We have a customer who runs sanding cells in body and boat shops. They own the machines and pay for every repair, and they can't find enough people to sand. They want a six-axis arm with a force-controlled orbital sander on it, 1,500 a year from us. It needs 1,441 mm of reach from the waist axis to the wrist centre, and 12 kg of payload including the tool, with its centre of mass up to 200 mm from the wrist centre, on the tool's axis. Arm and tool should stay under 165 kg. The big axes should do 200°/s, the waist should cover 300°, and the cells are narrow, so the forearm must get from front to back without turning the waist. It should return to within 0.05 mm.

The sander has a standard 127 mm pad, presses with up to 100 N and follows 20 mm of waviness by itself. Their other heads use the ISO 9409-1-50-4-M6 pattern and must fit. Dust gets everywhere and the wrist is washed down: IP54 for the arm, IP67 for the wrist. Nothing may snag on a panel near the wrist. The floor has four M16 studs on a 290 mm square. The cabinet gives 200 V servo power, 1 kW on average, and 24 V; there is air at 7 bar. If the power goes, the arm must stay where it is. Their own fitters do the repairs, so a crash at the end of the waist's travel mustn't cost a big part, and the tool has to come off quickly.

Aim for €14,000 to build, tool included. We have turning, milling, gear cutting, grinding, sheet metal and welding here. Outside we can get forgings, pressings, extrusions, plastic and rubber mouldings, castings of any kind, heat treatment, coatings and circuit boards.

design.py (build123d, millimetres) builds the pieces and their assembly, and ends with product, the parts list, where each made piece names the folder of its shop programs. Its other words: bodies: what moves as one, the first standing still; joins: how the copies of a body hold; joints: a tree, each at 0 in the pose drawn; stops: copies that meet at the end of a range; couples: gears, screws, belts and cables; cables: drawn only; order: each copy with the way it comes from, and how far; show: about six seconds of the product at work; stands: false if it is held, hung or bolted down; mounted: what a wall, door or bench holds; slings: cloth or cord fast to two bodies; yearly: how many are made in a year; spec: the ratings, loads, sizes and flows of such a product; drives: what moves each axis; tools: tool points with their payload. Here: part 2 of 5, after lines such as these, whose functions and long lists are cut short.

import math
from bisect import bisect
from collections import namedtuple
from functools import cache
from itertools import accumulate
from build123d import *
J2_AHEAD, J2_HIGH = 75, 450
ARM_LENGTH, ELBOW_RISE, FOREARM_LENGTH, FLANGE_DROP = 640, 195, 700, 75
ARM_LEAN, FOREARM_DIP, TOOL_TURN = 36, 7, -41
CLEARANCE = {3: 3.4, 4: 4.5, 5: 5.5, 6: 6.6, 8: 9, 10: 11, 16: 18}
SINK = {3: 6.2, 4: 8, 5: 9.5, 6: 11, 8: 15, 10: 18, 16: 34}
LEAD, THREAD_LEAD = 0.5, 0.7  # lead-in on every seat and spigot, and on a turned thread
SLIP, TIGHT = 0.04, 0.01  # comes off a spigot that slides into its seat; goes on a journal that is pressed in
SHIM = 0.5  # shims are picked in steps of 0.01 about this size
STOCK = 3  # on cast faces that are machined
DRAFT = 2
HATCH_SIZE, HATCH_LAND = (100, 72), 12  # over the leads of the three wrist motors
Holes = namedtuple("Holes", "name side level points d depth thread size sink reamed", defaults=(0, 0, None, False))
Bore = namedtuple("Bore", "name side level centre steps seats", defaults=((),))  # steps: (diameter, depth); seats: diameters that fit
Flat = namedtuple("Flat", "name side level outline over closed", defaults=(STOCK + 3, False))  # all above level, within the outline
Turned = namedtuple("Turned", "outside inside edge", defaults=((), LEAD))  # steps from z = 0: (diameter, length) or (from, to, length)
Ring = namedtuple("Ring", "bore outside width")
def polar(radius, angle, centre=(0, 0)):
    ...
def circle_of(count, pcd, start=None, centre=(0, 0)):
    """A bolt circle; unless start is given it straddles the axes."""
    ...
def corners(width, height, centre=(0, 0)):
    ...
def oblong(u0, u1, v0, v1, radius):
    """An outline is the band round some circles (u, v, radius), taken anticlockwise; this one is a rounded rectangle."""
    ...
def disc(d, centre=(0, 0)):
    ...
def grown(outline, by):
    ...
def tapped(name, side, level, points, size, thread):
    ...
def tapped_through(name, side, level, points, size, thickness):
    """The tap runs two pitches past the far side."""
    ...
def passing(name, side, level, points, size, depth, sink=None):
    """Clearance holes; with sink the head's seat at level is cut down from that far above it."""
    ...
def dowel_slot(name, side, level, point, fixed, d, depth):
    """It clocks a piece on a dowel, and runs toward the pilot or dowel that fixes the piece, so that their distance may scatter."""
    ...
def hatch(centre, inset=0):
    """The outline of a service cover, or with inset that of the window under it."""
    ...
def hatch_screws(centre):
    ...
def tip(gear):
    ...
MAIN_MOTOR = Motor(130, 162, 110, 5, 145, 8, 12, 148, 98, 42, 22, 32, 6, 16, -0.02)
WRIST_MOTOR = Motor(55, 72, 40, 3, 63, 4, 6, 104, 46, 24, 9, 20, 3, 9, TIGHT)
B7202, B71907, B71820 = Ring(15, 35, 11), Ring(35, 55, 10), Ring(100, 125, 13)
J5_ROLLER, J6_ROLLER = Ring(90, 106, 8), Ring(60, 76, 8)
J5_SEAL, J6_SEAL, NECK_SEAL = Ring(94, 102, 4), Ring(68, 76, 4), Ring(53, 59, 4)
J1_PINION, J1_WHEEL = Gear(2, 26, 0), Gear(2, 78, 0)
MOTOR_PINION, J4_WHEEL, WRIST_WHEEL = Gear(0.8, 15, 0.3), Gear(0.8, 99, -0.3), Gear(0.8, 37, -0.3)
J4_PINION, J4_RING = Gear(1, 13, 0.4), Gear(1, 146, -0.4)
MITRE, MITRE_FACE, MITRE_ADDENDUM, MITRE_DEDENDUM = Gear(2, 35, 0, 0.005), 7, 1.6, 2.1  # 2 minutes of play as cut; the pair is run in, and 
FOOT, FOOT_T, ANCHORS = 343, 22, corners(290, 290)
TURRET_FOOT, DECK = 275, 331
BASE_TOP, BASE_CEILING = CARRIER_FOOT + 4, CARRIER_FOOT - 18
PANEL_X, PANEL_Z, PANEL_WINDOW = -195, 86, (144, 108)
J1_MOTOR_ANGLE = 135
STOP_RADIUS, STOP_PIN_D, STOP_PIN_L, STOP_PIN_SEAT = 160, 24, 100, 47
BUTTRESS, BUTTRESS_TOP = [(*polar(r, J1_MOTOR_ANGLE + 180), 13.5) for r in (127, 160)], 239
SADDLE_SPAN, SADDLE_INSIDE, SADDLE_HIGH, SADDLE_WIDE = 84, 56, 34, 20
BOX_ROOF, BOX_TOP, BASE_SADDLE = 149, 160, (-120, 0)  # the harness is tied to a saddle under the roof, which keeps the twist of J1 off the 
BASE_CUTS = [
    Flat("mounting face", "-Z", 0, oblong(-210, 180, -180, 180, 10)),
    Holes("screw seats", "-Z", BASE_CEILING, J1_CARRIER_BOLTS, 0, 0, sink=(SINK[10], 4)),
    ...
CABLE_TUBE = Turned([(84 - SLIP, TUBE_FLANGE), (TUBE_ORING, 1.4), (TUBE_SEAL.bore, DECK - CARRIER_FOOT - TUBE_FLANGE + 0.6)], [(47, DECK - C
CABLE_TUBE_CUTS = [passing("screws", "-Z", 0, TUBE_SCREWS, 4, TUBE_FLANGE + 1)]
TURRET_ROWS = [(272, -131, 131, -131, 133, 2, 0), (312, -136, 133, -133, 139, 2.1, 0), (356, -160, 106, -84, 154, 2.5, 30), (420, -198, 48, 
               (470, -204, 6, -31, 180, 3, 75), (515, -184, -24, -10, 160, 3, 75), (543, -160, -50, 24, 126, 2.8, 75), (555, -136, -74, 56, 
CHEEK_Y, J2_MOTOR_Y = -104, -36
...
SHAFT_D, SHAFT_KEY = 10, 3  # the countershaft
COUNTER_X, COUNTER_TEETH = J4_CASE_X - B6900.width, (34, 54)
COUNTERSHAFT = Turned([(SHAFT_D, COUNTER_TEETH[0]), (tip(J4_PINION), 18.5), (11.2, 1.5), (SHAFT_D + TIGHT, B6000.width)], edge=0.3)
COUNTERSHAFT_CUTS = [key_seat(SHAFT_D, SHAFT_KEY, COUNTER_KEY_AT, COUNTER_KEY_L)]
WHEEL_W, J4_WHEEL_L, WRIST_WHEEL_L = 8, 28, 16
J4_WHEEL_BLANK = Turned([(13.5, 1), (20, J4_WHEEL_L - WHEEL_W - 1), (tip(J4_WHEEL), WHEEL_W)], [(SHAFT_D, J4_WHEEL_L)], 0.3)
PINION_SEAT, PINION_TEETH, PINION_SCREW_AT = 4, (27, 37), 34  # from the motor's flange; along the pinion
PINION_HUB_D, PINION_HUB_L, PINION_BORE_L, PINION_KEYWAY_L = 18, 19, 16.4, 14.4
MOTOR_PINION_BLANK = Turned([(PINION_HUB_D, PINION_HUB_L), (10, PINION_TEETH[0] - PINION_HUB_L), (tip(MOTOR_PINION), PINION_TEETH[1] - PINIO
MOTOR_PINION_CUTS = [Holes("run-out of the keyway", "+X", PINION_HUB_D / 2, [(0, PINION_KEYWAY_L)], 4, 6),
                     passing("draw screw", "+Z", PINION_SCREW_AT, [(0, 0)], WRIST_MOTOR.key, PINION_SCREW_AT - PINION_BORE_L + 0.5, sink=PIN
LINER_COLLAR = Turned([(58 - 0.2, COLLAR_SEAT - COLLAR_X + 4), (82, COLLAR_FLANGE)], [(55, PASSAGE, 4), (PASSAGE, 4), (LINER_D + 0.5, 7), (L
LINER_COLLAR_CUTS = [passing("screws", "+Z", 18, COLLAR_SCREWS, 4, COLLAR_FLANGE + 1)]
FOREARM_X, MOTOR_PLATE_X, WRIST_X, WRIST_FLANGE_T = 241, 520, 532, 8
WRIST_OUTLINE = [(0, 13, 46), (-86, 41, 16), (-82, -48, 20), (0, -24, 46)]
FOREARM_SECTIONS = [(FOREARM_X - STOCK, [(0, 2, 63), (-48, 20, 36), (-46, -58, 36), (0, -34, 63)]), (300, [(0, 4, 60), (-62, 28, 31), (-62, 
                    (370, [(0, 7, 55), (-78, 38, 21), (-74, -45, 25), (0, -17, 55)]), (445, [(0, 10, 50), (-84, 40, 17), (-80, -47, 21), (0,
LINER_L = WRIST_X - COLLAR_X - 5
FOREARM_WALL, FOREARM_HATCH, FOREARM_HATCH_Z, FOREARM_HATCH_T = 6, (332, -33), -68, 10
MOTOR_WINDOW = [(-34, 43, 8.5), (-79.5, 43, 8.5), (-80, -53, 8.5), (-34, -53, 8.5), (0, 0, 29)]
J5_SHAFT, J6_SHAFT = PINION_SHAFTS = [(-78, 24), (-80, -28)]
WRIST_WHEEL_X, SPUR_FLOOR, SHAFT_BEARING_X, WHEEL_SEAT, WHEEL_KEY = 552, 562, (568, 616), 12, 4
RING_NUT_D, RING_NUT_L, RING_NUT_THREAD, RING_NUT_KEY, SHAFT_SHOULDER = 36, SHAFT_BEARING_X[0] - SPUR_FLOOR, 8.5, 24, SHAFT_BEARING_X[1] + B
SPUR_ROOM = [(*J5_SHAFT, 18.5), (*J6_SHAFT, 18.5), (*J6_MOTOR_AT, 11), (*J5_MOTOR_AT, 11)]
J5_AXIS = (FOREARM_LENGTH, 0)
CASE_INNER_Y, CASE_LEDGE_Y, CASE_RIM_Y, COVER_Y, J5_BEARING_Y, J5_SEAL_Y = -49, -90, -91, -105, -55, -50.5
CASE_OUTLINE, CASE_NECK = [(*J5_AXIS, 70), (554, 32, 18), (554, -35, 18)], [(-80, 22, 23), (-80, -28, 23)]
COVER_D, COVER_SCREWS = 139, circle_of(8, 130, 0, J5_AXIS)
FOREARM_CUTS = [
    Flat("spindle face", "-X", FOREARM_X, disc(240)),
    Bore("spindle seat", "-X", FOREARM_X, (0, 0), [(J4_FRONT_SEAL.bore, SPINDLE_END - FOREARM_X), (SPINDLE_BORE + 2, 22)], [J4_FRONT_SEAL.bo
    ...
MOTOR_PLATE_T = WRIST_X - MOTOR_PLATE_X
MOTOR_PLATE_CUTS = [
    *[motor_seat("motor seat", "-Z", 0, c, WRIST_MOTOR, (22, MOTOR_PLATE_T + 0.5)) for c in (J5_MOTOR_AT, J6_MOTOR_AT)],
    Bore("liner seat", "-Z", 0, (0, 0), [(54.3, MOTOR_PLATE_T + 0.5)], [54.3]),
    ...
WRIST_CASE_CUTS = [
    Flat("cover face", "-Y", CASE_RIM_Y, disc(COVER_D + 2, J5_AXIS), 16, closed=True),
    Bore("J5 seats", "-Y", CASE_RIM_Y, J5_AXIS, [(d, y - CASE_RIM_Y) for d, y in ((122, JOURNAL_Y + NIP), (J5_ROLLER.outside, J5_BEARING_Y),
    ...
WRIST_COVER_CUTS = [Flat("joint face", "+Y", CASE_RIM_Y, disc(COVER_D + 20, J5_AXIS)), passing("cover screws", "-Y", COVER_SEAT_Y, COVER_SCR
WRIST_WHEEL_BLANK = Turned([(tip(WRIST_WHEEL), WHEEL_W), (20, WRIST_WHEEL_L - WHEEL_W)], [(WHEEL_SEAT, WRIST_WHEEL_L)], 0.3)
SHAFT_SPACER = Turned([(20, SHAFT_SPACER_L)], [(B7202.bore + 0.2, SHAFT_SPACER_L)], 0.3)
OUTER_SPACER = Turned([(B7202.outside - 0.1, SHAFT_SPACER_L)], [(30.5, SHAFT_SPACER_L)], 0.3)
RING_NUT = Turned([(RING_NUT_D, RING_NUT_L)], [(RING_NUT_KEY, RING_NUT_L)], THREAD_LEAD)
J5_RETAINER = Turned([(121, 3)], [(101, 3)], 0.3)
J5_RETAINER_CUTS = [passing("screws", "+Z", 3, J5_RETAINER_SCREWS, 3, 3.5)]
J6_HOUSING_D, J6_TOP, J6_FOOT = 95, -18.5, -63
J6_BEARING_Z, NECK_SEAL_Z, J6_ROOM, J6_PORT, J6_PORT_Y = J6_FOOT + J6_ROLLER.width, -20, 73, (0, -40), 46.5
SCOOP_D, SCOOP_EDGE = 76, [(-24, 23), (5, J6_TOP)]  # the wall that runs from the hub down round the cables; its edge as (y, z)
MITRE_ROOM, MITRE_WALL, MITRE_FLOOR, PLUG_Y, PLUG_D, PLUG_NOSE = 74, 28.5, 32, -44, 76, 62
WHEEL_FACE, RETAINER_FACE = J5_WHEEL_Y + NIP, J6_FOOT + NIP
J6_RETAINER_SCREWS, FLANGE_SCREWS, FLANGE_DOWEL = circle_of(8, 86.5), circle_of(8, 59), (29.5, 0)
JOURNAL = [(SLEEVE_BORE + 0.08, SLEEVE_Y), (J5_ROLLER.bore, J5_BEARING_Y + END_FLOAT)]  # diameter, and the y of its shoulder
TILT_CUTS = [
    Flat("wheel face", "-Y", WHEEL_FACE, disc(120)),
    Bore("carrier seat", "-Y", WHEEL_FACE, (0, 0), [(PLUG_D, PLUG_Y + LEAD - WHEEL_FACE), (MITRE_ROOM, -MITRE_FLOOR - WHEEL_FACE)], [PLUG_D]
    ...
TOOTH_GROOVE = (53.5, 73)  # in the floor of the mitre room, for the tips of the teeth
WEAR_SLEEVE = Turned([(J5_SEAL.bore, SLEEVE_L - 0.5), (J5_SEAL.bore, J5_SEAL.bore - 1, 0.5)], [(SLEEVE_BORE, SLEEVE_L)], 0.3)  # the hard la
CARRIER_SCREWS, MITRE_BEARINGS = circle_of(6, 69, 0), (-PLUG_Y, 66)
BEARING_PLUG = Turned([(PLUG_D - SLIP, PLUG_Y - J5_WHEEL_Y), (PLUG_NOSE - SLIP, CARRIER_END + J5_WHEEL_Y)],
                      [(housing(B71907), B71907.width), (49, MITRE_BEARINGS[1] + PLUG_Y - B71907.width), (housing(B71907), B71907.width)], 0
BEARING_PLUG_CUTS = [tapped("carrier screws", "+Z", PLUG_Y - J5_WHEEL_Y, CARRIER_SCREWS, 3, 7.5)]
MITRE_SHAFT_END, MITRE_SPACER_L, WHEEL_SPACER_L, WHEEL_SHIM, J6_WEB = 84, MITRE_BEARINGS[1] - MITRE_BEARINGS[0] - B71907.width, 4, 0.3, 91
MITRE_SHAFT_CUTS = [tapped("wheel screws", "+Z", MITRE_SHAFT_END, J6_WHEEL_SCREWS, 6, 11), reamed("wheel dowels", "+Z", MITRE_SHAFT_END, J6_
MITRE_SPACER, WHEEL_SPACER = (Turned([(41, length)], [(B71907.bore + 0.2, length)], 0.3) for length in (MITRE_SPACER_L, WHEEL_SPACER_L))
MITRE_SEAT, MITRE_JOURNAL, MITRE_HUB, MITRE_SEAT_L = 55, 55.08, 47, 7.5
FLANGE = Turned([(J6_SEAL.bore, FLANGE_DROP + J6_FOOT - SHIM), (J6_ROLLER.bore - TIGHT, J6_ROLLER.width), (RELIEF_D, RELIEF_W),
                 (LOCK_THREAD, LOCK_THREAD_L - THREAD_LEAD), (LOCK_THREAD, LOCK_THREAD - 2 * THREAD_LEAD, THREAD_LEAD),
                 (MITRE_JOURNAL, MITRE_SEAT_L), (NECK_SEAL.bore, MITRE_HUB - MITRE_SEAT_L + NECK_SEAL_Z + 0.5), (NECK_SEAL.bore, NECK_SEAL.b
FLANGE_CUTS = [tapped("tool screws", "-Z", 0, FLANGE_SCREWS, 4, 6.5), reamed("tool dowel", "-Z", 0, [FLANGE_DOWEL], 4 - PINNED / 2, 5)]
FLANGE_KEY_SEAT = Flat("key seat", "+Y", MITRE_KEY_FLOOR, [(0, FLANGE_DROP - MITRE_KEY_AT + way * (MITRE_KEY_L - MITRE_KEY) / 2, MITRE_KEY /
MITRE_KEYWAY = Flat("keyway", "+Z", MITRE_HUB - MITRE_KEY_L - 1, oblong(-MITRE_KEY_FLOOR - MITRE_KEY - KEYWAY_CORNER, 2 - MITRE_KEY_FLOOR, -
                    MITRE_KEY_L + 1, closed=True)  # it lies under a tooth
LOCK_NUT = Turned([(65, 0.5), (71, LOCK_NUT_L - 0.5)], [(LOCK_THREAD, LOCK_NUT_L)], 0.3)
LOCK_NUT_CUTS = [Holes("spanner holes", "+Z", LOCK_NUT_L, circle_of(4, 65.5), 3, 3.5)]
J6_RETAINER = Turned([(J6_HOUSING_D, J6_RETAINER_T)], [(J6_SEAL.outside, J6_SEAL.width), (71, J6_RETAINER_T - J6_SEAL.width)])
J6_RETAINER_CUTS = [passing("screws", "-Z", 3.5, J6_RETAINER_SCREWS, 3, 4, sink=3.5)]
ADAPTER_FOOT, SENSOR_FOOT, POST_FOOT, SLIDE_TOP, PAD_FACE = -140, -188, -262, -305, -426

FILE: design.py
SENSOR_SCREWS = circle_of(4, 31.5, 0)  # ISO 9409-1-31.5-4-M5
HEAD_SCREWS = circle_of(4, 50)  # ISO 9409-1-50-4-M6, on a pilot of 31.5
ADAPTER = Turned([(44, 8), (44, 36, 14), (36, 36), (68, 7), (PASSAGE - SLIP, 3)], [(20, 16), (26, 52)])
HOSE_PORT_Z = 28
ADAPTER_CUTS = [tapped("sensor screws", "-Z", 0, SENSOR_SCREWS, 5, 10), passing("flange screws", "+Z", 65, FLANGE_SCREWS, 4, 8),
                dowel_slot("dowel slot", "+Z", 65, FLANGE_DOWEL, (0, 0), 4, 7.5), Holes("hose ports", "+Y", 19, [(0, HOSE_PORT_Z)], 20, 40)]
TOOL_PLATE_D, TOOL_PLATE_T, STROKE = 86, 12, 25
CYLINDER_AT, SPLINE_SCREWS = (0, 29), circle_of(2, 29, 0)
STUD_GRIP, NUT_WELL = 5, 20  # the cylinder's stud is pushed through the plate, and takes a nut in a well wide enough for a socket
TOOL_BOARD, TOOL_BOARD_Y, TOOL_BOARD_Z, TOOL_BOARD_SPAN = (50, 46), -16, 28, 38
TOOL_HEADERS, WAY_RADIUS, WAYS = [(-14, 17.5), (14, 17.5)], 38, (10, 25, 215, 285, 305)
WAY_SEAL, BREATHER_AT = Ring(4, 6.5, 10), (-28, 0)  # each way is sealed round its line, and the boot breathes through a filter
POST_L = SENSOR_FOOT - TOOL_PLATE_T - POST_FOOT
COMPLIANCE_BODY = Turned([(36, POST_L), (TOOL_PLATE_D, TOOL_PLATE_T), (31.5 - SLIP, 3)], [(21, 27), (12, POST_L + TOOL_PLATE_T + 3 - 27)])
TOOL_BOARD_SCREWS = circle_of(2, TOOL_BOARD_SPAN, 90, (0, TOOL_BOARD_Z))
COMPLIANCE_CUTS = [passing("sensor screws", "+Z", POST_L + TOOL_PLATE_T, HEAD_SCREWS, 6, TOOL_PLATE_T + 1),
                   Holes("air and cable ways", "+Z", POST_L + TOOL_PLATE_T, [polar(WAY_RADIUS, a) for a in WAYS], WAY_SEAL.outside, TOOL_PLATE_T + 1),
                   tapped("spline screws", "-Z", 0, SPLINE_SCREWS, 3, 7),
                   Holes("cylinder stud", "+Z", POST_L + STUD_GRIP, [CYLINDER_AT], CLEARANCE[8], STUD_GRIP + 1, sink=(NUT_WELL, TOOL_PLATE_T - STUD_GRIP)),
                   Flat("board flat", "-Y", TOOL_BOARD_Y, oblong(-20, 20, -10, 56, 9), 3, closed=True), Flat("cylinder flat", "+Y", 15.5, oblong(-20, 20, -10, POST_L, 9), 3, closed=True), Holes("board screws", "-Y", TOOL_BOARD_Y, TOOL_BOARD_SCREWS, 2.5, 12, 6.5, 3)]
CLAMP_SCREWS = [polar(33, a) for a in (-65, 0, 65)]
SLIDE_PLATE = Turned([(TOOL_PLATE_D, TOOL_PLATE_T), (24, 10)], [(10, 6), (5.5, 5), (10, 11)])
HANDLE_ANGLE, HANDLE_Z, SANDER_HEAD = -34, -370, 54
SLIDE_CUTS = [passing("rod screw", "-Z", 6, [CYLINDER_AT], 5, 7, sink=6), tapped("clamp screws", "-Z", 0, [polar(33, a + HANDLE_ANGLE) for a in (-65, 0, 65)], 5, TOOL_PLATE_T + 2),
              Flat("air groove", "-Z", 3, [(*BREATHER_AT, 6), (-TOOL_PLATE_D / 2, 0, 6)], 3, closed=True), tapped_through("breather", "-Z", 3, [BREATHER_AT], 10, TOOL_PLATE_T - 3),
              Holes("set screw", "+X", 12, [(0, 17)], 3.3, 11, 9, 4)]
CLAMP_H, PINCH_X, PINCH_Y, SLIT = 28, -33, 12, 2
BOND_Y, BOND_AT, BOND_LUG_T, BOND_LUG_L, BOND_BARREL = -38, (0, 10), 0.5, 13, 3.4  # the ends of the lead that takes the pad's static charge past spline and sensor
SANDER_CLAMP = Turned([(78, CLAMP_H)], [(SANDER_HEAD + SLIP, CLAMP_H)])
CLAMP_CUTS = [passing("clamp screws", "-Z", 6, CLAMP_SCREWS, 5, CLAMP_H - 5, sink=6), passing("pinch screw", "+Y", PINCH_Y, [(PINCH_X, CLAMP_H / 2)], 5, PINCH_Y - 0.5, sink=18),
              tapped_through("pinch thread", "+Y", 0, [(PINCH_X, CLAMP_H / 2)], 5, PINCH_Y), Holes("pinch thread's run-out", "-Y", -PINCH_Y, [(PINCH_X, CLAMP_H / 2)], 0, 0, sink=(SINK[5], 18)),
              Holes("bond screw", "-Y", BOND_Y, [BOND_AT], 3.3, 9.8, 8.6, 4, (18, 2))]
LEG_RADIUS, LEG_DROP, PILOT_HOLE = 47, 46, 20.5
LEGS = {"valves": (-30, 36), "regulator": (-95, 26), "sander valve": (90, 30)}  # direction and width of each leg of the bracket
LEG_HOLES = (18, 40)  # below the bracket's top
TAB_AT, TAB_WIDE = polar(48, WAYS[2]), 26  # carries the socket for the tool cable
BOOT_L, BOOT_FOLDS, BOOT_CREST, BOOT_WALL, FOLD_LAND = SENSOR_FOOT - SLIDE_TOP + TOOL_PLATE_T, 11, 49.5, 1, 2.2
CUFF_D, CUFF_H, CUFF_WALL, BEAD = TOOL_PLATE_D - 0.08, TOOL_PLATE_T, 2, 0.8
VALVE_T, PAD_D, PAD_STUD = 22, 127, 7.94  # the stud is 5/16-24
JOINT_L, CYLINDER_PORTS = 22, (-14, -56)
ORBIT = 2.5

# ---------------------------------------------------------------- frames of the links, as the robot stands
BASE = Rot(0, 0, -90)
ARM = BASE * Pos(J2_AHEAD, 0, J2_HIGH) * Rot(0, ARM_LEAN, 0)
ELBOW = ARM * Pos(0, 0, ARM_LENGTH) * Rot(0, FOREARM_DIP - ARM_LEAN, 0)
FORE = ELBOW * Pos(0, 0, ELBOW_RISE)
WRIST = FORE * Pos(FOREARM_LENGTH, 0, 0) * Rot(0, -FOREARM_DIP, 0)
TOOL = WRIST * Rot(0, 0, TOOL_TURN)


# ================================================================ features that many pieces share
def plane(side, level, point=(0, 0)):
    """The plane that faces side ("+X" ... "-Z") at level, with its origin at a place on it."""
    (u, v), out = point, 1 if side[0] == "+" else -1
    origin, x_dir, z_dir = {"X": ((level, u, v), (0, 1, 0), (out, 0, 0)), "Y": ((u, level, v), (1, 0, 0), (0, out, 0)), "Z": ((u, v, level), (1, 0, 0), (0, 0, out))}[side[1]]
    return Plane(origin, x_dir, z_dir)


def on(side, level, point=(0, 0), turn=0):
    return plane(side, level, point).location * Rot(0, 0, turn)


def band(outline, axis="Z", level=0):
    """The face inside an outline, square to an axis at level."""
    where = plane({"X": "+X", "Y": "-Y", "Z": "+Z"}[axis], level)
    if len(outline) == 1:
        u, v, r = outline[0]
        return where * Pos(u, v) * Face(Wire.make_circle(r))
    pairs = list(zip(outline, outline[1:] + outline[:1]))
    normals = [math.degrees(math.atan2(b[1] - a[1], b[0] - a[0]) - math.acos((a[2] - b[2]) / math.dist(a[:2], b[:2]))) for a, b in pairs]
    edges = []
    for k, (a, b) in enumerate(pairs):
        sweep = (normals[k] - normals[k - 1]) % 360
        edges.append(Edge.make_three_point_arc(*(polar(a[2], normals[k - 1] + sweep * f, a) for f in (0, 0.5, 1))))
        edges.append(Edge.make_line(polar(a[2], normals[k], a), polar(b[2], normals[k], b)))
    return where * Face(Wire(edges))


def prism(outline, axis, start, end, draft=0, mode=Mode.ADD):
    """Extrudes an outline along an axis; with draft it narrows toward the end."""
    if draft:
        narrow = grown(outline, -abs(end - start) * math.tan(math.radians(draft)))
        return loft([band(outline, axis, start), band(narrow, axis, end)], ruled=True, mode=mode)
    return extrude(band(outline, axis, start), end - start, dir=plane("+" + axis, 0).z_dir, mode=mode)


def spin(section, where=Location(), mode=Mode.ADD):
    """Revolves a section of (radius, z) corners about the z axis of where."""
    axis = Plane(where)
    return revolve(where * Face(Wire.make_polygon([(r, 0, z) for r, z in section])), Axis(axis.origin, axis.z_dir), mode=mode)


def stepped(steps):
    """The (radius, z) corners along a run of turned steps."""
    points, z = [], 0
    for *diameters, length in steps:
        points += [p for p in ((diameters[0] / 2, z), (diameters[-1] / 2, z + length)) if p not in points[-1:]]
        z += length
    return points


def section_of(piece):
    """The half section of a turned piece, with a lead-in on each square outer corner."""
    outside, inside = stepped(piece.outside), stepped(piece.inside)
    top = outside[-1][1]
    if not inside:
        inside = [(0, 0), (0, top)]
    elif inside[-1][1] < top - 1e-6:
        inside += [(0, inside[-1][1]), (0, top)]
    loop, points = [Vector(p) for p in outside + inside[::-1]], []
    for before, here, after in zip(loop[-1:] + loop, loop, loop[1:] + loop[:1]):
        a, b = (here - before).normalized(), (after - here).normalized()
        size = min(piece.edge, (here - before).length * 0.45, (after - here).length * 0.45)
        points += [here - a * size, here + b * size] if here.X and a.cross(b).Z > 0.99 and size > 0.29 else [here]
    return [(p.X, p.Y) for p in points]


def hole_section(holes):
    """Half a hole, from its mouth at z = 0: counterbore, thread at its major diameter, drilled depth and point."""
    points = [(0, holes.sink[1]), (holes.sink[0] / 2, holes.sink[1]), (holes.sink[0] / 2, 0)] if holes.sink else [(0, 0)]
    if not holes.d:
        return points + [(0, 0)]
    r = holes.d / 2
    points += [(holes.size / 2, 0), (holes.size / 2, -holes.thread), (r, -holes.thread)] if holes.thread else [(r, 0)]
    return points + ([(r, -holes.depth), (0, -holes.depth - r * math.tan(math.radians(20)))] if holes.depth > holes.thread else [(0, -holes.thread - r / 3)])


def bore_section(bore):
    points, top = [(0, 0)], 0
    for d, depth in bore.steps:
        points += [(d / 2 + LEAD, top), (d / 2, top - LEAD)] if d in bore.seats else [(d / 2, top)]
        top = -depth
        points.append((d / 2, top))
    return list(dict.fromkeys(points)) + [(0, top)]


def machine(cuts):
    """Takes a list of faces, bores and holes out of the part that is being built."""
    flats = [prism(c.outline, c.side[1], c.level, c.level + (c.over if c.side[0] == "+" else -c.over), mode=Mode.PRIVATE) for c in cuts if isinstance(c, Flat)]
    bores = [spin(bore_section(c), on(c.side, c.level, c.centre), Mode.PRIVATE) for c in cuts if isinstance(c, Bore)]
    holes = [spin(hole_section(c), on(c.side, c.level, p), Mode.PRIVATE) for c in cuts if isinstance(c, Holes) for p in c.points]
    for tool in flats + bores:
        add(tool, mode=Mode.SUBTRACT, clean=False)
    if holes:
        add(holes, mode=Mode.SUBTRACT)


def turned(piece, cuts=()):
    with BuildPart() as part:
        spin(section_of(piece))
        machine(cuts)
    return part.part


def half_tooth(gear, radius):
    """Half the angle, in degrees, that a tooth of 20 degrees pressure angle fills at a radius."""
    pressure, involute = math.radians(20), lambda a: math.tan(a) - a
    base = gear.module * gear.teeth / 2 * math.cos(pressure)
    at_pitch = (math.pi / 2 + 2 * gear.shift * math.tan(pressure) - gear.thinned) / gear.teeth
    return math.degrees(at_pitch + involute(pressure) - involute(math.acos(min(base / radius, 1))))


def cut_teeth(gear, start, end):
    """Cuts involute teeth into a blank."""
    root, outer = tip(gear) / 2 - 2.25 * gear.module, tip(gear) / 2 + 0.02
    radii = [root, root + 0.55 * (outer - root), outer]
    flanks = [[polar(r, 360 / gear.teeth * k + side * half_tooth(gear, r)) for r in radii[::-side]] for k in range(gear.teeth) for side in (-1, 1)]
    outline = Wire([edge for a, b in zip(flanks, flanks[1:] + flanks[:1]) for edge in (Edge.make_three_point_arc(*a), Edge.make_line(a[-1], b[0]))])
    extrude(Pos(0, 0, start) * Face(Wire.make_circle(outer + 1), [outline]), end - start, dir=(0, 0, 1), mode=Mode.SUBTRACT, clean=False)


def meshing(driver, turn, follower, direction):
    """How far a gear is turned to mesh with one that is turned by turn; direction: from that one to this."""
    return direction + 180 + 180 / follower.teeth - (turn - direction) * driver.teeth / follower.teeth


def keyway_top(bore, key):
    """From the axis to the top of a hub's keyway, DIN 6885."""
    return bore / 2 + {3: 1.4, 4: 1.8, 5: 2.3, 6: 2.8}[key]


def cut_keyway(bore, key, start, end):
    with Locations((0, 0, start)):
        Box(keyway_top(bore, key), key, end - start, align=(Align.MIN, Align.CENTER, Align.MIN), mode=Mode.SUBTRACT)


def rod(d, side, start, end, point=(0, 0), mode=Mode.ADD):
    return prism(disc(d, point), side, start, end, mode=mode)


def draft_ends(axis, start, end, pull, parting=0, angle=1.2):
    """Slopes both end faces of the part that is being built away from the die's parting."""
    fall, third = 200 * math.tan(math.radians(angle)), next(a for a in "XYZ" if a not in axis + pull)
    corners = [(start, 0), (start + fall, 200), (end - fall, 200), (end, 0), (end - fall, -200), (start + fall, -200)]
    section = Wire.make_polygon([[{axis: a, pull: parting + b, third: -400}[k] for k in "XYZ"] for a, b in corners])
    extrude(Face(section), 800, dir=plane("+" + third, 0).z_dir, mode=Mode.INTERSECT)


def block(x0, x1, y0, y1, z0, z1, mode=Mode.ADD):
    with Locations((x0, y0, z0)):
        Box(x1 - x0, y1 - y0, z1 - z0, align=Align.MIN, mode=mode)


# ================================================================ sculpted bodies, lofted through rows
def oval(x, y0, y1, z0, z1, power, mid, slope):
    """The outline across X at x: y0 to y1 wide at height mid, z0 to z1 high. Both halves lean in from mid by slope, the draft."""
    y, half, edges = (y0 + y1) / 2, (y1 - y0) / 2, []
    for high in (z1 - mid, z0 - mid):
        lean = min(slope * abs(high), 0.6 * half)
        turns = [k * math.pi / 400 for k in range(401)]
        rise = [abs(math.sin(t)) ** (2 / power) if 0 < k < 400 else 0 for k, t in enumerate(turns)]
        fine = [(x, y + (half - lean * r) * math.copysign(abs(math.cos(t)) ** (2 / power), math.cos(t)), mid + high * r) for t, r in zip(turns, rise)]
        run = [0, *accumulate(math.dist(a, b) for a, b in zip(fine, fine[1:]))]
        spots = [(bisect(run, s := run[-1] * k / 12) - 1, s) for k in range(1, 12)]
        between = [Vector(fine[i]) + (Vector(fine[i + 1]) - Vector(fine[i])) * ((s - run[i]) / (run[i + 1] - run[i])) for i, s in spots]
        ways = [Vector(0, -lean, way * high).normalized() * (run[-1] / 12) for way in (1, -1)]
        edges.append(Edge.make_spline([Vector(fine[0]), *between, Vector(fine[-1])], ways, parameters=list(range(13)), scale=False))
    return Wire(edges)


def barrel(row, depth):
    """Rows that close an end as a joint's barrel."""
    x, y0, y1, z0, z1, power, mid = row
    y, rows = (y0 + y1) / 2, []
    for f in (0.12, 0.2, 0.3, 0.4, 0.5, 0.6, 0.7, 0.8, 0.87, 0.93, 0.97, 0.99, 1):
        high = 1 - (1 - f) ** 4 * 0.7
        rows.append((x + depth * (1 - math.sqrt(1 - f * f)), y + (y0 - y) * f, y + (y1 - y) * f, mid + (z0 - mid) * high, mid + (z1 - mid) * high, power, mid))
    return rows


def even(rows):
    """Rows at even steps, on curves that pass through the given ones and never overshoot them."""
    steps = [math.hypot(b[0] - a[0], max(abs(v - u) for u, v in zip(a[1:5], b[1:5]))) for a, b in zip(rows, rows[1:])]
    rates = [[(v - u) / h for u, v in zip(a, b)] for a, b, h in zip(rows, rows[1:], steps)]
    slopes = [rates[0], *([2 * p * q / (p + q) if p * q > 0 else 0 for p, q in zip(a, b)] for a, b in zip(rates, rates[1:])), rates[-1]]
    out, count = [], min(max(round(sum(steps) / 20), 12), 40)
    for i in range(count):
        s, k = i * sum(steps) / (count - 1), 0
        while k < len(steps) - 1 and s > steps[k]:
            s, k = s - steps[k], k + 1
        t, h = s / steps[k], steps[k]
        out.append([(1 + 2 * t) * (1 - t) ** 2 * a + t * (1 - t) ** 2 * h * p + t * t * (3 - 2 * t) * b + t * t * (t - 1) * h * q for a, b, p, q in zip(rows[k], rows[k + 1], slopes[k], slopes[k + 1])])
    return out


def laid(rows, wall=0, start=0, end=0):
    """The rows of a body, or with wall of the room inside it; start and end close it with barrels of those radii."""
    if wall:
        near = [(rows[max(k - 1, 0)], rows[min(k + 1, len(rows) - 1)]) for k in range(len(rows))]
        rows = [[r[0], *(r[i] + wall * math.hypot(1, (b[i] - a[i]) / (b[0] - a[0])) * (1 if i % 2 else -1) for i in range(1, 5)), *r[5:]] for r, (a, b) in zip(rows, near)]
        rows[0][0] += wall
        rows[-1][0] -= wall
    first = barrel(rows[0], start - wall) if start else rows[:1]
    last = barrel(rows[-1], wall - end)[::-1] if end else rows[-1:]
    return even(first + rows[1:-1] + last)


def sculpted(rows, where, wall=0, start=0, end=0):
    rows = laid(rows, wall, start, end)
    near = [(rows[max(k - 1, 0)], rows[min(k + 1, len(rows) - 1)]) for k in range(len(rows))]
    steep = [min(math.hypot(1, max(abs(b[1] - a[1]), abs(b[2] - a[2])) / (b[0] - a[0])), 4) for a, b in near]
    return Solid.make_loft([where * oval(*r, math.tan(math.radians(DRAFT)) * s) for r, s in zip(rows, steep)])


# ================================================================ castings: outside with its stock, cores with their prints, finished piece
@cache
def base_outside():
    with BuildPart() as part:
        prism(oblong(-FOOT / 2, FOOT / 2, -FOOT / 2, FOOT / 2, 26), "Z", -STOCK, FOOT_T, DRAFT)
        fillet(part.edges().group_by(Axis.Z)[-1], 4)
        spin([(0, 10), (146, 10), (144, FOOT_T + 2), (136, 30), (132, 44), (112, 180), (109, 200), (103, BASE_TOP + STOCK), (0, BASE_TOP + STOCK)])
        with BuildPart():  # connector box
            prism(oblong(PANEL_X - 5.5, -40, -97, 97, 12), "Z", -STOCK, BOX_TOP, 1.2)
            fillet(edges().group_by(Axis.Z)[-1], 4)
        for outline, top in ((BUTTRESS, BUTTRESS_TOP), ([(*polar(r, J1_MOTOR_ANGLE + 180), 12) for r in (80, 130)], BASE_TOP - 3)):  # the J1 stop, and its web
            prism(grown(outline, (top - 15) * math.tan(math.radians(1.2))), "Z", 15, top, 1.2)
        for turn in (-90, 0, 90):  # ribs
            loft([Rot(0, 0, turn) * band([(x, 0, r), (90, 0, r)], "Z", z) for x, r, z in ((160, 7, 15), (104, 4, 165))], ruled=True)
    return part.part


@cache
def base_core():
    with BuildPart() as part:
        spin([(0, -40), (112, -40), (114, -STOCK), (112, FOOT_T), (119, 44), (100, 174), (90, BASE_CEILING - 2), (46, BASE_CEILING - 2), (44, BASE_TOP + 35), (0, BASE_TOP + 35)])
        prism([(*p, 8) for p in corners(*(size - 16 for size in PANEL_WINDOW), (0, PANEL_Z))], "X", PANEL_X - 45, -40)
        prism(oblong(-81, 81, 26, BOX_ROOF, 12), "X", PANEL_X + 18, -50)
    return part.part


def make_base():
    with BuildPart() as part:
        add(base_outside())
        add(base_core(), mode=Mode.SUBTRACT)
        machine(BASE_CUTS)
    return part.part


TURRET_LAY = Plane((0, 0, 0), (0, 0, 1), (-1, 0, 0))


def turret_rows():
    return [(z, y0, y1, -x1, -x0, power, -mid) for z, y0, y1, x0, x1, power, mid in TURRET_ROWS]


@cache
def turret_outside():
    with BuildPart() as part:
        add(sculpted(turret_rows(), TURRET_LAY))
        prism(MOTOR_PAD, "Z", TURRET_FOOT - 6, DECK + 8)
        spin([(0, TURRET_FOOT - 5), (SKIRT_D / 2, TURRET_FOOT - 5), (SKIRT_D / 2, SKIRT_TOP), (SKIRT_D / 2 - 14, SKIRT_TOP + 8), (0, SKIRT_TOP + 8)])
    return part.part


@cache
def turret_cores():
    rows, floor = turret_rows(), DECK + STOCK
    inner = sculpted([(230, *rows[0][1:]), *rows], TURRET_LAY, TURRET_WALL)
    with BuildPart() as bay:  # the open bay that holds both motors, with two pockets under the J2 seat
        block(-28, 200, CHEEK_Y + 6, 0, floor, 398)
        block(-28, 20, CHEEK_Y + 6, 0, floor, 446)
        rod(193, "Y", CHEEK_Y, 10, J2_AXIS, Mode.SUBTRACT)
        block(J2_AHEAD - 6, J2_AHEAD + 6, CHEEK_Y, 10, DECK, 405, Mode.SUBTRACT)
        block(-28, 200, J2_MOTOR_Y + STOCK, 200, floor, 480)
        add(inner, mode=Mode.INTERSECT)
        block(-200, 110, J2_MOTOR_Y + STOCK, 200, floor, 580)
        block(-200, -36, CHEEK_Y - STOCK, 200, floor, 580)
        with BuildSketch(Plane.YZ):
            Polygon((200, floor), (200, 580), (J2_MOTOR_Y + STOCK, 580), *SHROUD_EDGE, align=None)
        extrude(amount=200)
        prism(grown(J2_MOTOR_ROOM, 1), "Y", J2_MOTOR_Y + STOCK, 200)
        rod(56, "Z", DECK - 42, DECK + 10, J1_MOTOR_AT)
    with BuildPart() as cheek:
        block(-120, 220, -230, CHEEK_Y - STOCK, floor, 580)
        spin([(0, -71), (25, -71), (25, -50), (62, -50), (65, -47), (72, -47), (77.5, -41), (77.5, 10), (0, 10)], on("-Y", CHEEK_Y, J2_AXIS))
    with BuildPart() as gears:  # the gear room, and the hollow behind the skirt
        add(inner)
        prism(grown(MOTOR_PAD, -TURRET_WALL), "Z", 250, DECK)
        block(-200, 200, -200, 200, 260, DECK - 5, Mode.INTERSECT)
        for d, z, at in [(220, 0, (0, 0)), (76, 0, J1_MOTOR_AT), (2 * STOP_PIN_D + 8, 0, STOP_AT), (172, DECK - 13, J1_MOTOR_AT), *[(24, DECK - 26, p) for p in J1_MOTOR_BOLTS]]:
            rod(d, "Z", z, DECK, at, Mode.SUBTRACT)
        prism(grown(MOTOR_PAD, 24), "Z", 240, TURRET_FOOT - 2)
        rod(STOP_PIN_D - 4, "Z", 250, TURRET_FOOT + STOP_PIN_SEAT - 2, STOP_AT)
        spin([(0, 250), (85, 250), (84.5, 311), (81.5, 314), (45, 314), (45, 310.5), (32, 310.5), (32, floor), (0, floor)])
        rod(56, "Z", DECK - 42, DECK + 10, J1_MOTOR_AT, Mode.SUBTRACT)
    return [bay.part, cheek.part, gears.part]


def make_turret():
    with BuildPart() as part:
        add(turret_outside())
        for core in turret_cores():
            add(core, mode=Mode.SUBTRACT)
        machine(TURRET_CUTS)
    return part.part


ARM_LAY = Plane((0, 0, 0), (0, 0, 1), (0, 1, 0))


@cache
def arm_outside():
    with BuildPart() as part:
        add(sculpted(ARM_ROWS, ARM_LAY, **ARM_ENDS))
        for hub in (SHOULDER_HUB, ELBOW_HUB):
            prism(disc(2 * hub.radius + 2, hub.centre), "Y", hub_face(hub) - 20, hub.housing - hub.reducer.flange - 2 + STOCK, DRAFT)
            r = hub.reducer
            recess = [(r.outside / 2 - 1.5, 0), (r.outside / 2 - STOCK, r.nose - 0.5), (r.hub / 2 - 2.5, r.nose - 0.5), (r.hub / 2 - STOCK, r.hub_top - 2.5),
                      (16, r.hub_top - 2.5), (14, r.hub_top + 2), (0, r.hub_top + 2)]
            spin([(0, 0), *recess], on("-Y", hub.housing, hub.centre), Mode.SUBTRACT)
        for (x, z), y in SADDLES:
            prism([(x + SADDLE_SPAN / 2, z, 13), (x - SADDLE_SPAN / 2, z, 13)], "Y", y + 30, y - 2, 2 * DRAFT)
    return part.part


@cache
def arm_core():
    with BuildPart() as part:
        add(sculpted(ARM_ROWS, ARM_LAY, ARM_WALL, **ARM_ENDS))
        for hub in (SHOULDER_HUB, ELBOW_HUB):
            floor = hub_floor(hub) - 2
            rod(2 * hub.radius + 6, "Y", floor, 0, hub.centre, Mode.SUBTRACT)
            for point in cap_screws(hub):
                rod(22, "Y", hub.cap_y + 15, -260, point, Mode.SUBTRACT)
            rod(hub.cap_d + 16, "Y", hub.cap_y + 7, -260, hub.centre, Mode.SUBTRACT)
            rod(hub.window, "Y", floor, hub.cap_y - 60, hub.centre)
            rod(hub.cap_d - 2, "Y", hub.cap_y - 2, hub.cap_y - 60, hub.centre)
        for x, centre in HARNESS_PORTS:
            rod(56, "X", x - 30, x + 12, centre, Mode.SUBTRACT)
            spin([(0, -22), (HARNESS_HOLE / 2, -22), (HARNESS_HOLE / 2, 0), (23, 0), (23, 35), (0, 35)], on("-X", x, centre))
    return part.part


def make_lower_arm():
    with BuildPart() as part:
        add(arm_outside())
        add(arm_core(), mode=Mode.SUBTRACT)
        machine(ARM_CUTS)
    return part.part


ELBOW_LAY = Plane((0, 0, 0), (1, 0, 0), (0, -1, 0))


def elbow_rows():
    return [(x, z0, z1, -y1, -y0, power, -mid) for x, z0, z1, y0, y1, power, mid in ELBOW_ROWS]


@cache
def elbow_outside():
    with BuildPart() as part:
        prism(raised(J4_OUTLINE), "X", ELBOW_BACK - 8, J4_PLATE_X + 8)
        draft_ends("X", ELBOW_BACK - 3.5, J4_PLATE_X + 4, "Y")
        with BuildPart():
            add(sculpted(elbow_rows(), ELBOW_LAY))
            draft_ends("X", ELBOW_REAR - 1.4, 200, "Y")
        prism(grown(hatch(ELBOW_HATCH), 2), "Y", 14, ELBOW_HATCH_Y + 2, DRAFT)
        spin([(0, -STOCK - 2), (45, -STOCK), (54, 4), (61, 16), (64, 30), (65, 52), (68, 58), (72, 64), (0, 64)], on("+X", COLLAR_X, (0, ELBOW_RISE)))  # dome over the cable coil
        with BuildPart():  # J3 barrel, drawn out into a tray under the motor
            spin([(0, ELBOW_Y - STOCK), (75, ELBOW_Y - STOCK), (77, 0), (74, 35), (68, 108), (63, 108), (60, J3_MOTOR_Y + STOCK), (0, J3_MOTOR_Y + STOCK)], on("+Y", 0))
            with BuildSketch(Plane.YZ):
                Polygon((34, 90), (36, -26), (120, -32), (120, 90), align=None)
            extrude(amount=90, both=True, mode=Mode.SUBTRACT)
    return part.part


@cache
def elbow_cores():
    with BuildPart() as room:
        add(sculpted(elbow_rows(), ELBOW_LAY, ELBOW_WALL))
        y, z = raised([J4_MOTOR_AT])[0]
        prism(oblong(y - 30.5, y + 30.5, z - 30.5, z + 56, 8), "X", 100, J4_PLATE_X + 45)
        spin([(0, -35), (26.5, -35), (26.5, 12), (49, 12), (55, 20), (COIL_ROOM / 2, 30), (COIL_ROOM / 2, 119), (0, 119)], on("+X", COLLAR_X, (0, ELBOW_RISE)))
        prism(hatch(ELBOW_HATCH, HATCH_LAND), "Y", 28, ELBOW_HATCH_Y + 35)
        for point in hatch_screws(ELBOW_HATCH):
            rod(12, "Y", ELBOW_HATCH_Y - 16, ELBOW_HATCH_Y, point, Mode.SUBTRACT)
        rod(150, "Y", -80, 80, mode=Mode.SUBTRACT)
    with BuildPart() as barrel_core:
        spin([(0, -85), (57, -85), (57, -28), (54, -28), (54, 1), (48, 6.5), (43, 6.5), (38, 12), (20, 12), (20, J3_MOTOR_Y + STOCK), (60.5, J3_MOTOR_Y + STOCK), (64.5, 140), (0, 140)], on("+Y", 0))
    return [room.part, barrel_core.part]


def make_elbow_housing():
    with BuildPart() as part:
        add(elbow_outside())
        for core in elbow_cores():
            add(core, mode=Mode.SUBTRACT)
        machine(ELBOW_CUTS)
    return part.part

@cache
def j4_case_outside():
    with BuildPart() as part:
        loft([band(outline, "X", x) for x, outline in J4_CASE_SECTIONS])
    return part.part


@cache
def j4_case_core():
    with BuildPart() as part:
        loft([band(grown(outline, -J4_CASE_WALL), "X", x) for x, outline in J4_CASE_SECTIONS])
        block(0, J4_NOSE_X - J4_CASE_WALL, -100, 100, -150, -48, Mode.INTERSECT)
        rod(142, "X", J4_BEARING_X[0] - STOCK, J4_NOSE_X, mode=Mode.SUBTRACT)
        rod(38, "X", J4_BEARING_X[0] - STOCK, 209, COUNTER_AT, Mode.SUBTRACT)
        rod(20, "Z", -150, J4_OUTLET_Z + 10, J4_OUTLET, Mode.SUBTRACT)
        for point in J4_BOLTS[-2:]:
            rod(22, "X", 0, 168, point, Mode.SUBTRACT)
        spin([(0, -40), (75, -40), (75, 45), (57, 45), (57, 130), (0, 130)], on("+X", J4_CASE_X))
    return part.part


def make_j4_case():
    with BuildPart() as part:
        add(j4_case_outside())
        add(j4_case_core(), mode=Mode.SUBTRACT)
        machine(J4_CASE_CUTS)
    return part.part


@cache
def forearm_outside():
    with BuildPart() as part:
        loft([band(outline, "X", x) for x, outline in FOREARM_SECTIONS])
        draft_ends("X", FOREARM_X - 2.9, MOTOR_PLATE_X + 2.9, "Y", angle=0.8)
    return part.part


@cache
def forearm_core():
    with BuildPart() as part:
        loft([band(grown(outline, -FOREARM_WALL), "X", x) for x, outline in FOREARM_SECTIONS])
        block(FOREARM_X + 20, MOTOR_PLATE_X - 18, -150, 150, -150, 150, Mode.INTERSECT)
        prism(grown(hatch(FOREARM_HATCH), 7), "Z", -150, FOREARM_HATCH_Z + FOREARM_HATCH_T, mode=Mode.SUBTRACT)
        prism(hatch(FOREARM_HATCH, HATCH_LAND), "Z", -40, -120)
        prism(grown(hatch(FOREARM_HATCH), -1), "Z", FOREARM_HATCH_Z - 1.5, -120)
        rod(SPINDLE_BORE - 4, "X", FOREARM_X - 45, FOREARM_X + 30)
        prism(grown(MOTOR_WINDOW, -2), "X", MOTOR_PLATE_X - 25, MOTOR_PLATE_X + 45)
    return part.part


def make_forearm():
    with BuildPart() as part:
        add(forearm_outside())
        add(forearm_core(), mode=Mode.SUBTRACT)
        machine(FOREARM_CUTS)
    return part.part


WRIST_PARTING = -82
# The flange is cast widest on the die's flat parting, and its rim is milled to the motor plate's outline
WRIST_FLANGE_CAST, WRIST_RIM_X = [(0, 13, 48), (WRIST_PARTING, 41, 22), (WRIST_PARTING, -52, 22), (0, -24, 48)], WRIST_X + 12.5


@cache
def wrist_case_outside():
    with BuildPart() as part:
        prism(CASE_OUTLINE, "Y", WRIST_PARTING, CASE_INNER_Y, DRAFT)
        fillet(part.edges().group_by(Axis.Y)[-1], 16)
        prism(CASE_OUTLINE, "Y", WRIST_PARTING, CASE_LEDGE_Y, DRAFT)
        with BuildPart():  # over the motors' pinions
            prism(oblong(WRIST_X + 3, 574, -52, 48, 12), "Y", WRIST_PARTING, -39, DRAFT)
            fillet(edges().group_by(Axis.Y)[-1], 8)
        with BuildPart():  # neck over both pinion shafts
            prism(CASE_NECK, "X", WRIST_X + 3, FOREARM_LENGTH)
            prism(disc(COVER_D - 2, J5_AXIS), "Y", COVER_Y, CASE_INNER_Y, DRAFT, Mode.SUBTRACT)
        prism(disc(COVER_D + 0.2, J5_AXIS), "Y", CASE_LEDGE_Y + 2, CASE_RIM_Y - STOCK, DRAFT)
        with BuildPart():  # flange
            prism(WRIST_FLANGE_CAST, "X", WRIST_X - 10, WRIST_X + 20)
            draft_ends("X", WRIST_X - 4.5, WRIST_X + 12, "Y", WRIST_PARTING)
    return part.part


@cache
def wrist_case_core():
    with BuildPart() as part:
        spin([(0, 15), (45, 15), (45, 52), (50, 57), (50, 66), (59, 66), (59, 130), (0, 130)], on("-Y", 0, J5_AXIS))
        prism(grown(SPUR_ROOM, -2), "X", WRIST_X - 40, SPUR_FLOOR - 2)
        prism([(-63, 39, 7), (-77, 39, 7), (-79, 19, 14), (-80, -25, 14), (-77, -43, 7), (-63, -43, 7)], "X", 584, 612)
        for centre in PINION_SHAFTS:
            rod(B7202.outside - 5, "X", WRIST_X, SHAFT_SHOULDER - 2, centre)
        prism([(-72, -2, 5), (-76, -2, 4.5)], "X", WRIST_X, FOREARM_LENGTH)  # grease way through all three rooms
    return part.part


def make_wrist_case():
    with BuildPart() as part:
        add(wrist_case_outside())
        add(wrist_case_core(), mode=Mode.SUBTRACT)
        with BuildPart(mode=Mode.SUBTRACT):  # the flange's rim
            prism(grown(WRIST_OUTLINE, 10), "X", WRIST_X - 10, WRIST_RIM_X)
            prism(WRIST_OUTLINE, "X", WRIST_X - 10, WRIST_RIM_X, mode=Mode.SUBTRACT)
        machine(WRIST_CASE_CUTS)
    return part.part


@cache
def wrist_cover_outside():
    """A rim that holds the screws, and a crown over the J6 wheel."""
    rim, crown = 7, CASE_RIM_Y - COVER_Y
    with BuildPart() as part:
        spin([(0, -2), (COVER_D / 2, -2), (COVER_D / 2 - 0.3, rim), (62.5, rim), (57, crown), (0, crown)], on("-Y", CASE_RIM_Y, J5_AXIS))
        fillet(part.edges().filter_by(GeomType.CIRCLE).sort_by(Axis.Y)[0], 8)
    return part.part


@cache
def wrist_cover_room():
    with BuildPart() as part:
        spin([(0, -4), (59.5, -4), (59, 4), (54, 10), (0, 10)], on("-Y", CASE_RIM_Y, J5_AXIS))
    return part.part


def make_wrist_cover():
    with BuildPart() as part:
        add(wrist_cover_outside())
        add(wrist_cover_room(), mode=Mode.SUBTRACT)
        machine(WRIST_COVER_CUTS)
    return part.part


@cache
def tilting_housing_outside():
    with BuildPart() as part:
        spin([(0, 22), (31, 22), (41, 28), (47, 42), (50, 48), (50, 70), (0, 70)], on("-Y", 0))
        draft_ends("Y", WHEEL_FACE - STOCK, -24, "X", angle=1.6)
        with BuildPart():  # J6 barrel
            spin([(0, 10), (SCOOP_D / 2 - 3, 10), (SCOOP_D / 2 - 3, 19), (46, 26), (J6_HOUSING_D / 2, 31), (J6_HOUSING_D / 2, 70), (0, 70)], on("-Z", 0))
            draft_ends("Z", J6_FOOT - STOCK, J6_TOP + 0.4, "X", angle=0.8)
        with BuildPart():  # scoop
            (y0, z0), (y1, z1) = SCOOP_EDGE
            with BuildSketch(Plane.YZ):
                Polygon((y0 - 6, z0), (y0 - 6, z1 - 8), (y1, z1 - 8), (y1, z1), (y0, z0), align=None)
            extrude(amount=SCOOP_D, both=True, taper=1.6)
            rod(SCOOP_D, "Z", J6_FOOT, z0, mode=Mode.INTERSECT)
    return part.part


@cache
def tilting_housing_core():
    with BuildPart() as part:
        spin([(0, J6_TOP), (28, J6_TOP), (30, J6_TOP + 2), (32, 50), (0, 50)])  # the inside of the scoop
        block(-40, 40, -40, -24.9, -30, 50, Mode.SUBTRACT)
        rod(PASSAGE - 2, "Z", 0, J6_FOOT)
        rod(MITRE_ROOM - 5, "Y", -MITRE_FLOOR - 2, -100)
        rod(J6_ROOM - 4, "Z", -MITRE_WALL - 2.5, -100)
    return part.part


def make_tilting_housing():
    with BuildPart() as part:
        add(tilting_housing_outside())
        add(tilting_housing_core(), mode=Mode.SUBTRACT)
        for d, shoulder in JOURNAL:
            spin([(d / 2, 0), (60, 0), (60, 30), (d / 2, 30)], on("-Y", shoulder), Mode.SUBTRACT)
        r = J5_ROLLER.bore / 2
        spin([(r - 0.3, 0), (r + 1, -1.3), (r + 1, 0)], on("-Y", WHEEL_FACE), Mode.SUBTRACT)  # lead-in
        machine(TILT_CUTS)
        inner, outer = (d / 2 for d in TOOTH_GROOVE)
        spin([(inner, MITRE_WALL), (outer, MITRE_WALL), (outer, MITRE_FLOOR), (inner, MITRE_FLOOR)], on("-Y", 0), Mode.SUBTRACT)
    return part.part


# ================================================================ gears and shafts
def make_j1_centre_gear():
    with BuildPart() as part:
        add(turned(J1_WHEEL_BLANK, J1_WHEEL_CUTS))
        cut_teeth(J1_WHEEL, -1, J1_WHEEL_W + 1)
    return part.part


def make_j1_pinion():
    with BuildPart() as part:
        add(turned(J1_PINION_BLANK))
        cut_teeth(J1_PINION, J1_PINION_L - J1_PINION_W - 1, J1_PINION_L + 1)
        cut_keyway(MAIN_MOTOR.shaft, MAIN_MOTOR.key, -1, J1_PINION_L + 1)
    return part.part


@cache
def make_motor_pinion():
    with BuildPart() as part:
        add(turned(MOTOR_PINION_BLANK, MOTOR_PINION_CUTS))
        cut_teeth(MOTOR_PINION, PINION_TEETH[0] - 1, PINION_TEETH[1] + 1)
        cut_keyway(WRIST_MOTOR.shaft, WRIST_MOTOR.key, -1, PINION_KEYWAY_L)
    return part.part


def make_j4_wheel():
    with BuildPart() as part:
        add(turned(J4_WHEEL_BLANK))
        cut_teeth(J4_WHEEL, 0, J4_WHEEL_L + 1)
        cut_keyway(SHAFT_D, SHAFT_KEY, -1, J4_WHEEL_L + 1)
    return part.part


def make_countershaft():
    with BuildPart() as part:
        add(turned(COUNTERSHAFT, COUNTERSHAFT_CUTS))
        cut_teeth(J4_PINION, COUNTER_TEETH[0] - 1, COUNTER_TEETH[1])
    return part.part


def make_j4_ring_gear():
    with BuildPart() as part:
        add(turned(J4_RING_BLANK, J4_RING_CUTS))
        cut_teeth(J4_RING, -1, J4_RING_W + 1)
    return part.part


def make_scissor_gear():
    with BuildPart() as part:
        add(turned(SCISSOR_BLANK, SCISSOR_CUTS))
        cut_teeth(J4_RING, -1, SCISSOR_W + 1)
    return part.part


@cache
def make_scissor_spring():
    return turned(Turned([(SPRING_D, SPRING_FITTED)], [(SPRING_D - 2 * SPRING_WIRE, SPRING_FITTED)], 0))


@cache
def make_wrist_wheel():
    with BuildPart() as part:
        add(turned(WRIST_WHEEL_BLANK))
        cut_teeth(WRIST_WHEEL, -1, WHEEL_W + 1)
        cut_keyway(WHEEL_SEAT, WHEEL_KEY, -1, WRIST_WHEEL_L + 1)
    return part.part


MITRE_CONE = MITRE.module * MITRE.teeth / math.sqrt(2)  # from the apex to the pitch circle
MITRE_TOE = 1 - MITRE_FACE / MITRE_CONE


def on_cone(height, share=1):
    """(radius, distance from the apex) of a point on a mitre gear's back cone, height above the pitch circle, drawn toward the apex by share."""
    return (share * (MITRE_CONE + height) / math.sqrt(2), share * (MITRE_CONE - height) / math.sqrt(2))


def mitre_flank(height, side, share=1):
    """A point on a flank of the gap that lies along x; the teeth are those of the spur gear on the back cone."""
    twin = MITRE._replace(teeth=MITRE.teeth * math.sqrt(2))
    radius, z = on_cone(height, share)
    return Vector(*polar(radius, side * (180 / twin.teeth - half_tooth(twin, MITRE_CONE + height)) * math.sqrt(2)), z)


def mitre_rim():
    """Corners of the toothed rim, from the toe over the tips to the heel."""
    return [on_cone(-MITRE_DEDENDUM - 0.3, MITRE_TOE), on_cone(MITRE_ADDENDUM, MITRE_TOE), on_cone(MITRE_ADDENDUM), on_cone(-MITRE_DEDENDUM - 2)]


def cut_mitre_teeth():
    ends = []
    for share in (MITRE_TOE - 0.004, 1.02):
        right, left = ([mitre_flank(h, side) for h in (-MITRE_DEDENDUM, 0, MITRE_ADDENDUM + 0.3)] for side in (-1, 1))
        right, left = ([p * (share * MITRE_CONE * math.sqrt(2) / (p.X + p.Z)) for p in flank] for flank in (right, left))
        ends.append(Wire([Edge.make_three_point_arc(*right), Edge.make_line(right[2], left[2]), Edge.make_three_point_arc(*left[::-1]), Edge.make_line(left[0], right[0])]))
    with PolarLocations(0, MITRE.teeth):
        add(Solid.make_loft(ends, ruled=True), mode=Mode.SUBTRACT)


def mitre_shaft_section():
    """Hollow and dished from the gear's side."""
    rim, r, dish, shoulder = mitre_rim(), B71907.bore / 2, MITRE_FLOOR + 1.5, MITRE_BEARINGS[0] - SHIM
    return [(0, 62), (11, 62), (11, dish), (27.7, dish), *rim, (28, 40), (20.5, 40), (20.5, shoulder), (r, shoulder), (r, MITRE_SHAFT_END - LEAD), (r - LEAD, MITRE_SHAFT_END), (0, MITRE_SHAFT_END)]


def make_mitre_shaft():
    with BuildPart() as part:
        spin(mitre_shaft_section())
        machine(MITRE_SHAFT_CUTS)
        cut_mitre_teeth()
    return part.part


def mitre_ring_section():
    rim, r, neck, step = mitre_rim(), MITRE_SEAT / 2, NECK_SEAL.bore / 2 + 0.2, MITRE_HUB - MITRE_SEAT_L - 0.5
    return [(neck, rim[0][1]), *rim, (rim[3][0], MITRE_HUB), (r + LEAD, MITRE_HUB), (r, MITRE_HUB - LEAD), (r, step), (neck, step)]


def make_mitre_ring():
    with BuildPart() as part:
        spin(mitre_ring_section())
        machine([MITRE_KEYWAY])
        cut_mitre_teeth()
    return part.part


# ================================================================ turned and milled pieces
def make_stop_pin():
    return turned(STOP_PIN, STOP_PIN_CUTS)


def make_cable_tube():
    return turned(CABLE_TUBE, CABLE_TUBE_CUTS)


def make_j4_spindle():
    return turned(SPINDLE, SPINDLE_CUTS)


def make_preload_ring():
    return turned(PRELOAD_RING)


def make_j4_plate():
    with BuildPart() as part:
        prism(J4_OUTLINE, "Z", 0, J4_PLATE_T)
        machine(J4_PLATE_CUTS)
    return part.part


def make_motor_plate():
    with BuildPart() as part:
        prism(WRIST_OUTLINE, "Z", 0, MOTOR_PLATE_T)
        machine(MOTOR_PLATE_CUTS)
    return part.part


def make_liner():
    with BuildPart() as part:
        with BuildSketch():
            Circle(LINER_D / 2)
            Circle(LINER_D / 2 - LINER_WALL, mode=Mode.SUBTRACT)
        extrude(amount=LINER_L)
    return part.part


def make_liner_collar():
    return turned(LINER_COLLAR, LINER_COLLAR_CUTS)


@cache
def make_shaft_spacer():
    return turned(SHAFT_SPACER)


@cache
def make_outer_spacer():
    return turned(OUTER_SPACER)


@cache
def make_ring_nut():
    with BuildPart() as part:
        add(turned(RING_NUT))
        with BuildSketch():
            RegularPolygon(RING_NUT_KEY / 2 + 0.1, 6, major_radius=False)
        extrude(amount=RING_NUT_L, mode=Mode.SUBTRACT)
    return part.part


def make_wear_sleeve():
    return turned(WEAR_SLEEVE)


def make_j5_retainer():
    return turned(J5_RETAINER, J5_RETAINER_CUTS)


def make_bearing_plug():
    return turned(BEARING_PLUG, BEARING_PLUG_CUTS)


def make_mitre_spacer():
    return turned(MITRE_SPACER)


def make_wheel_spacer():
    return turned(WHEEL_SPACER)


def make_flange():
    return turned(FLANGE, [*FLANGE_CUTS, FLANGE_KEY_SEAT])


def make_flange_nut():
    return turned(LOCK_NUT, LOCK_NUT_CUTS)


def make_j6_retainer():
    return turned(J6_RETAINER, J6_RETAINER_CUTS)


def make_tool_adapter():
    return turned(ADAPTER, ADAPTER_CUTS)


def make_compliance_body():
    return turned(COMPLIANCE_BODY, COMPLIANCE_CUTS)


def make_slide_plate():
    return turned(SLIDE_PLATE, SLIDE_CUTS)


def make_sander_clamp():
    with BuildPart() as part:
        add(turned(SANDER_CLAMP, CLAMP_CUTS))
        block(-50, 0, -SLIT / 2, SLIT / 2, 0, CLAMP_H, Mode.SUBTRACT)
    return part.part


# ================================================================ moulded pieces
def cap_dome(hub, wall=0):
    """The outside of a hub's cap, or with wall the room under it."""
    r, top, crown = hub.window / 2 + 1 - wall * 1.5, hub.cap_h - wall, hub.window / 2 + 1 - hub.cap_h * 1.4
    with BuildPart() as part:
        with BuildSketch(Plane.XZ) as section:
            with BuildLine():
                ThreePointArc((r, CAP_T - wall), (r + wall - hub.cap_h * 0.55, top - (hub.cap_h - CAP_T) * 0.27), (crown, top))
                rim = [(0, -1), (r + 2 * wall, -1), (r + 2 * wall, 0)] if wall else [(0, 0), (hub.cap_d / 2, 0), (hub.cap_d / 2 - 0.2, CAP_T)]
                Polyline((crown, top), (0, top), *rim, (r, CAP_T - wall))
            make_face()
            fillet(section.vertices().sort_by_distance((r, CAP_T - wall))[0], CAP_FILLET + wall)
        revolve()
    return part.part


def cap_gate(hub):
    return hub.window / 2 - GATE_PAD / 2 - 1, 0


def hub_cap(hub, *holes):
    with BuildPart() as part:
        add(cap_dome(hub))
        add(cap_dome(hub, CAP_T), mode=Mode.SUBTRACT)
        prism(disc(GATE_PAD, cap_gate(hub)), "Z", 0, CAP_T + 1, 5 * DRAFT)
        machine([passing("screws", "+Z", CAP_T, cap_screws(hub, (0, 0)), 4, CAP_T + 1), *holes])
    return part.part


def make_shoulder_cap():
    return hub_cap(SHOULDER_HUB)


def make_elbow_cap():
    return hub_cap(ELBOW_HUB, Holes("grease hole", "+Z", ELBOW_HUB.cap_h, [(0, 0)], CAP_HOLE, CAP_T + 1))


def boot_line(wall=0):
    """The inside of the boot from cuff to cuff, or with wall its outside. The thin, deep folds take 0.2 N a millimetre from the slide."""
    cuff, pitch = CUFF_D / 2, (BOOT_L - 2 * CUFF_H) / BOOT_FOLDS
    slope = math.atan2(BOOT_CREST - cuff, pitch / 2 - FOLD_LAND)
    shift = (wall - BOOT_WALL / 2) * math.tan(slope / 2)
    root, crest = (pitch - FOLD_LAND) / 2 + shift, FOLD_LAND / 2 + shift
    folds = [(r + wall, CUFF_H + (k + 0.5) * pitch + z) for k in range(BOOT_FOLDS) for r, z in ((cuff, -root), (BOOT_CREST, -crest), (BOOT_CREST, crest), (cuff, root))]
    seat = cuff + CUFF_WALL
    channel = [(seat + BEAD, 0), (seat + BEAD, 1.9), (seat, 1.9), (seat, 9.1), (seat + BEAD, 9.1), (seat + BEAD, 10.5), (cuff + wall, 11.3)] if wall else [(cuff, 0)]  # for a band clamp
    return [*channel, *folds, *[(r, BOOT_L - z) for r, z in channel[::-1]]]


def make_boot():
    with BuildPart() as part:
        spin(boot_line(BOOT_WALL) + boot_line()[::-1])
    return part.part


# ================================================================ sheet pieces and boards
def pierced(outline, holes, thickness):
    """A flat piece; holes: (diameter, places)."""
    with BuildPart() as part:
        with BuildSketch():
            add(band(outline))
            for d, points in holes:
                with Locations(*points):
                    Circle(d / 2, mode=Mode.SUBTRACT)
        extrude(amount=thickness)
    return part.part
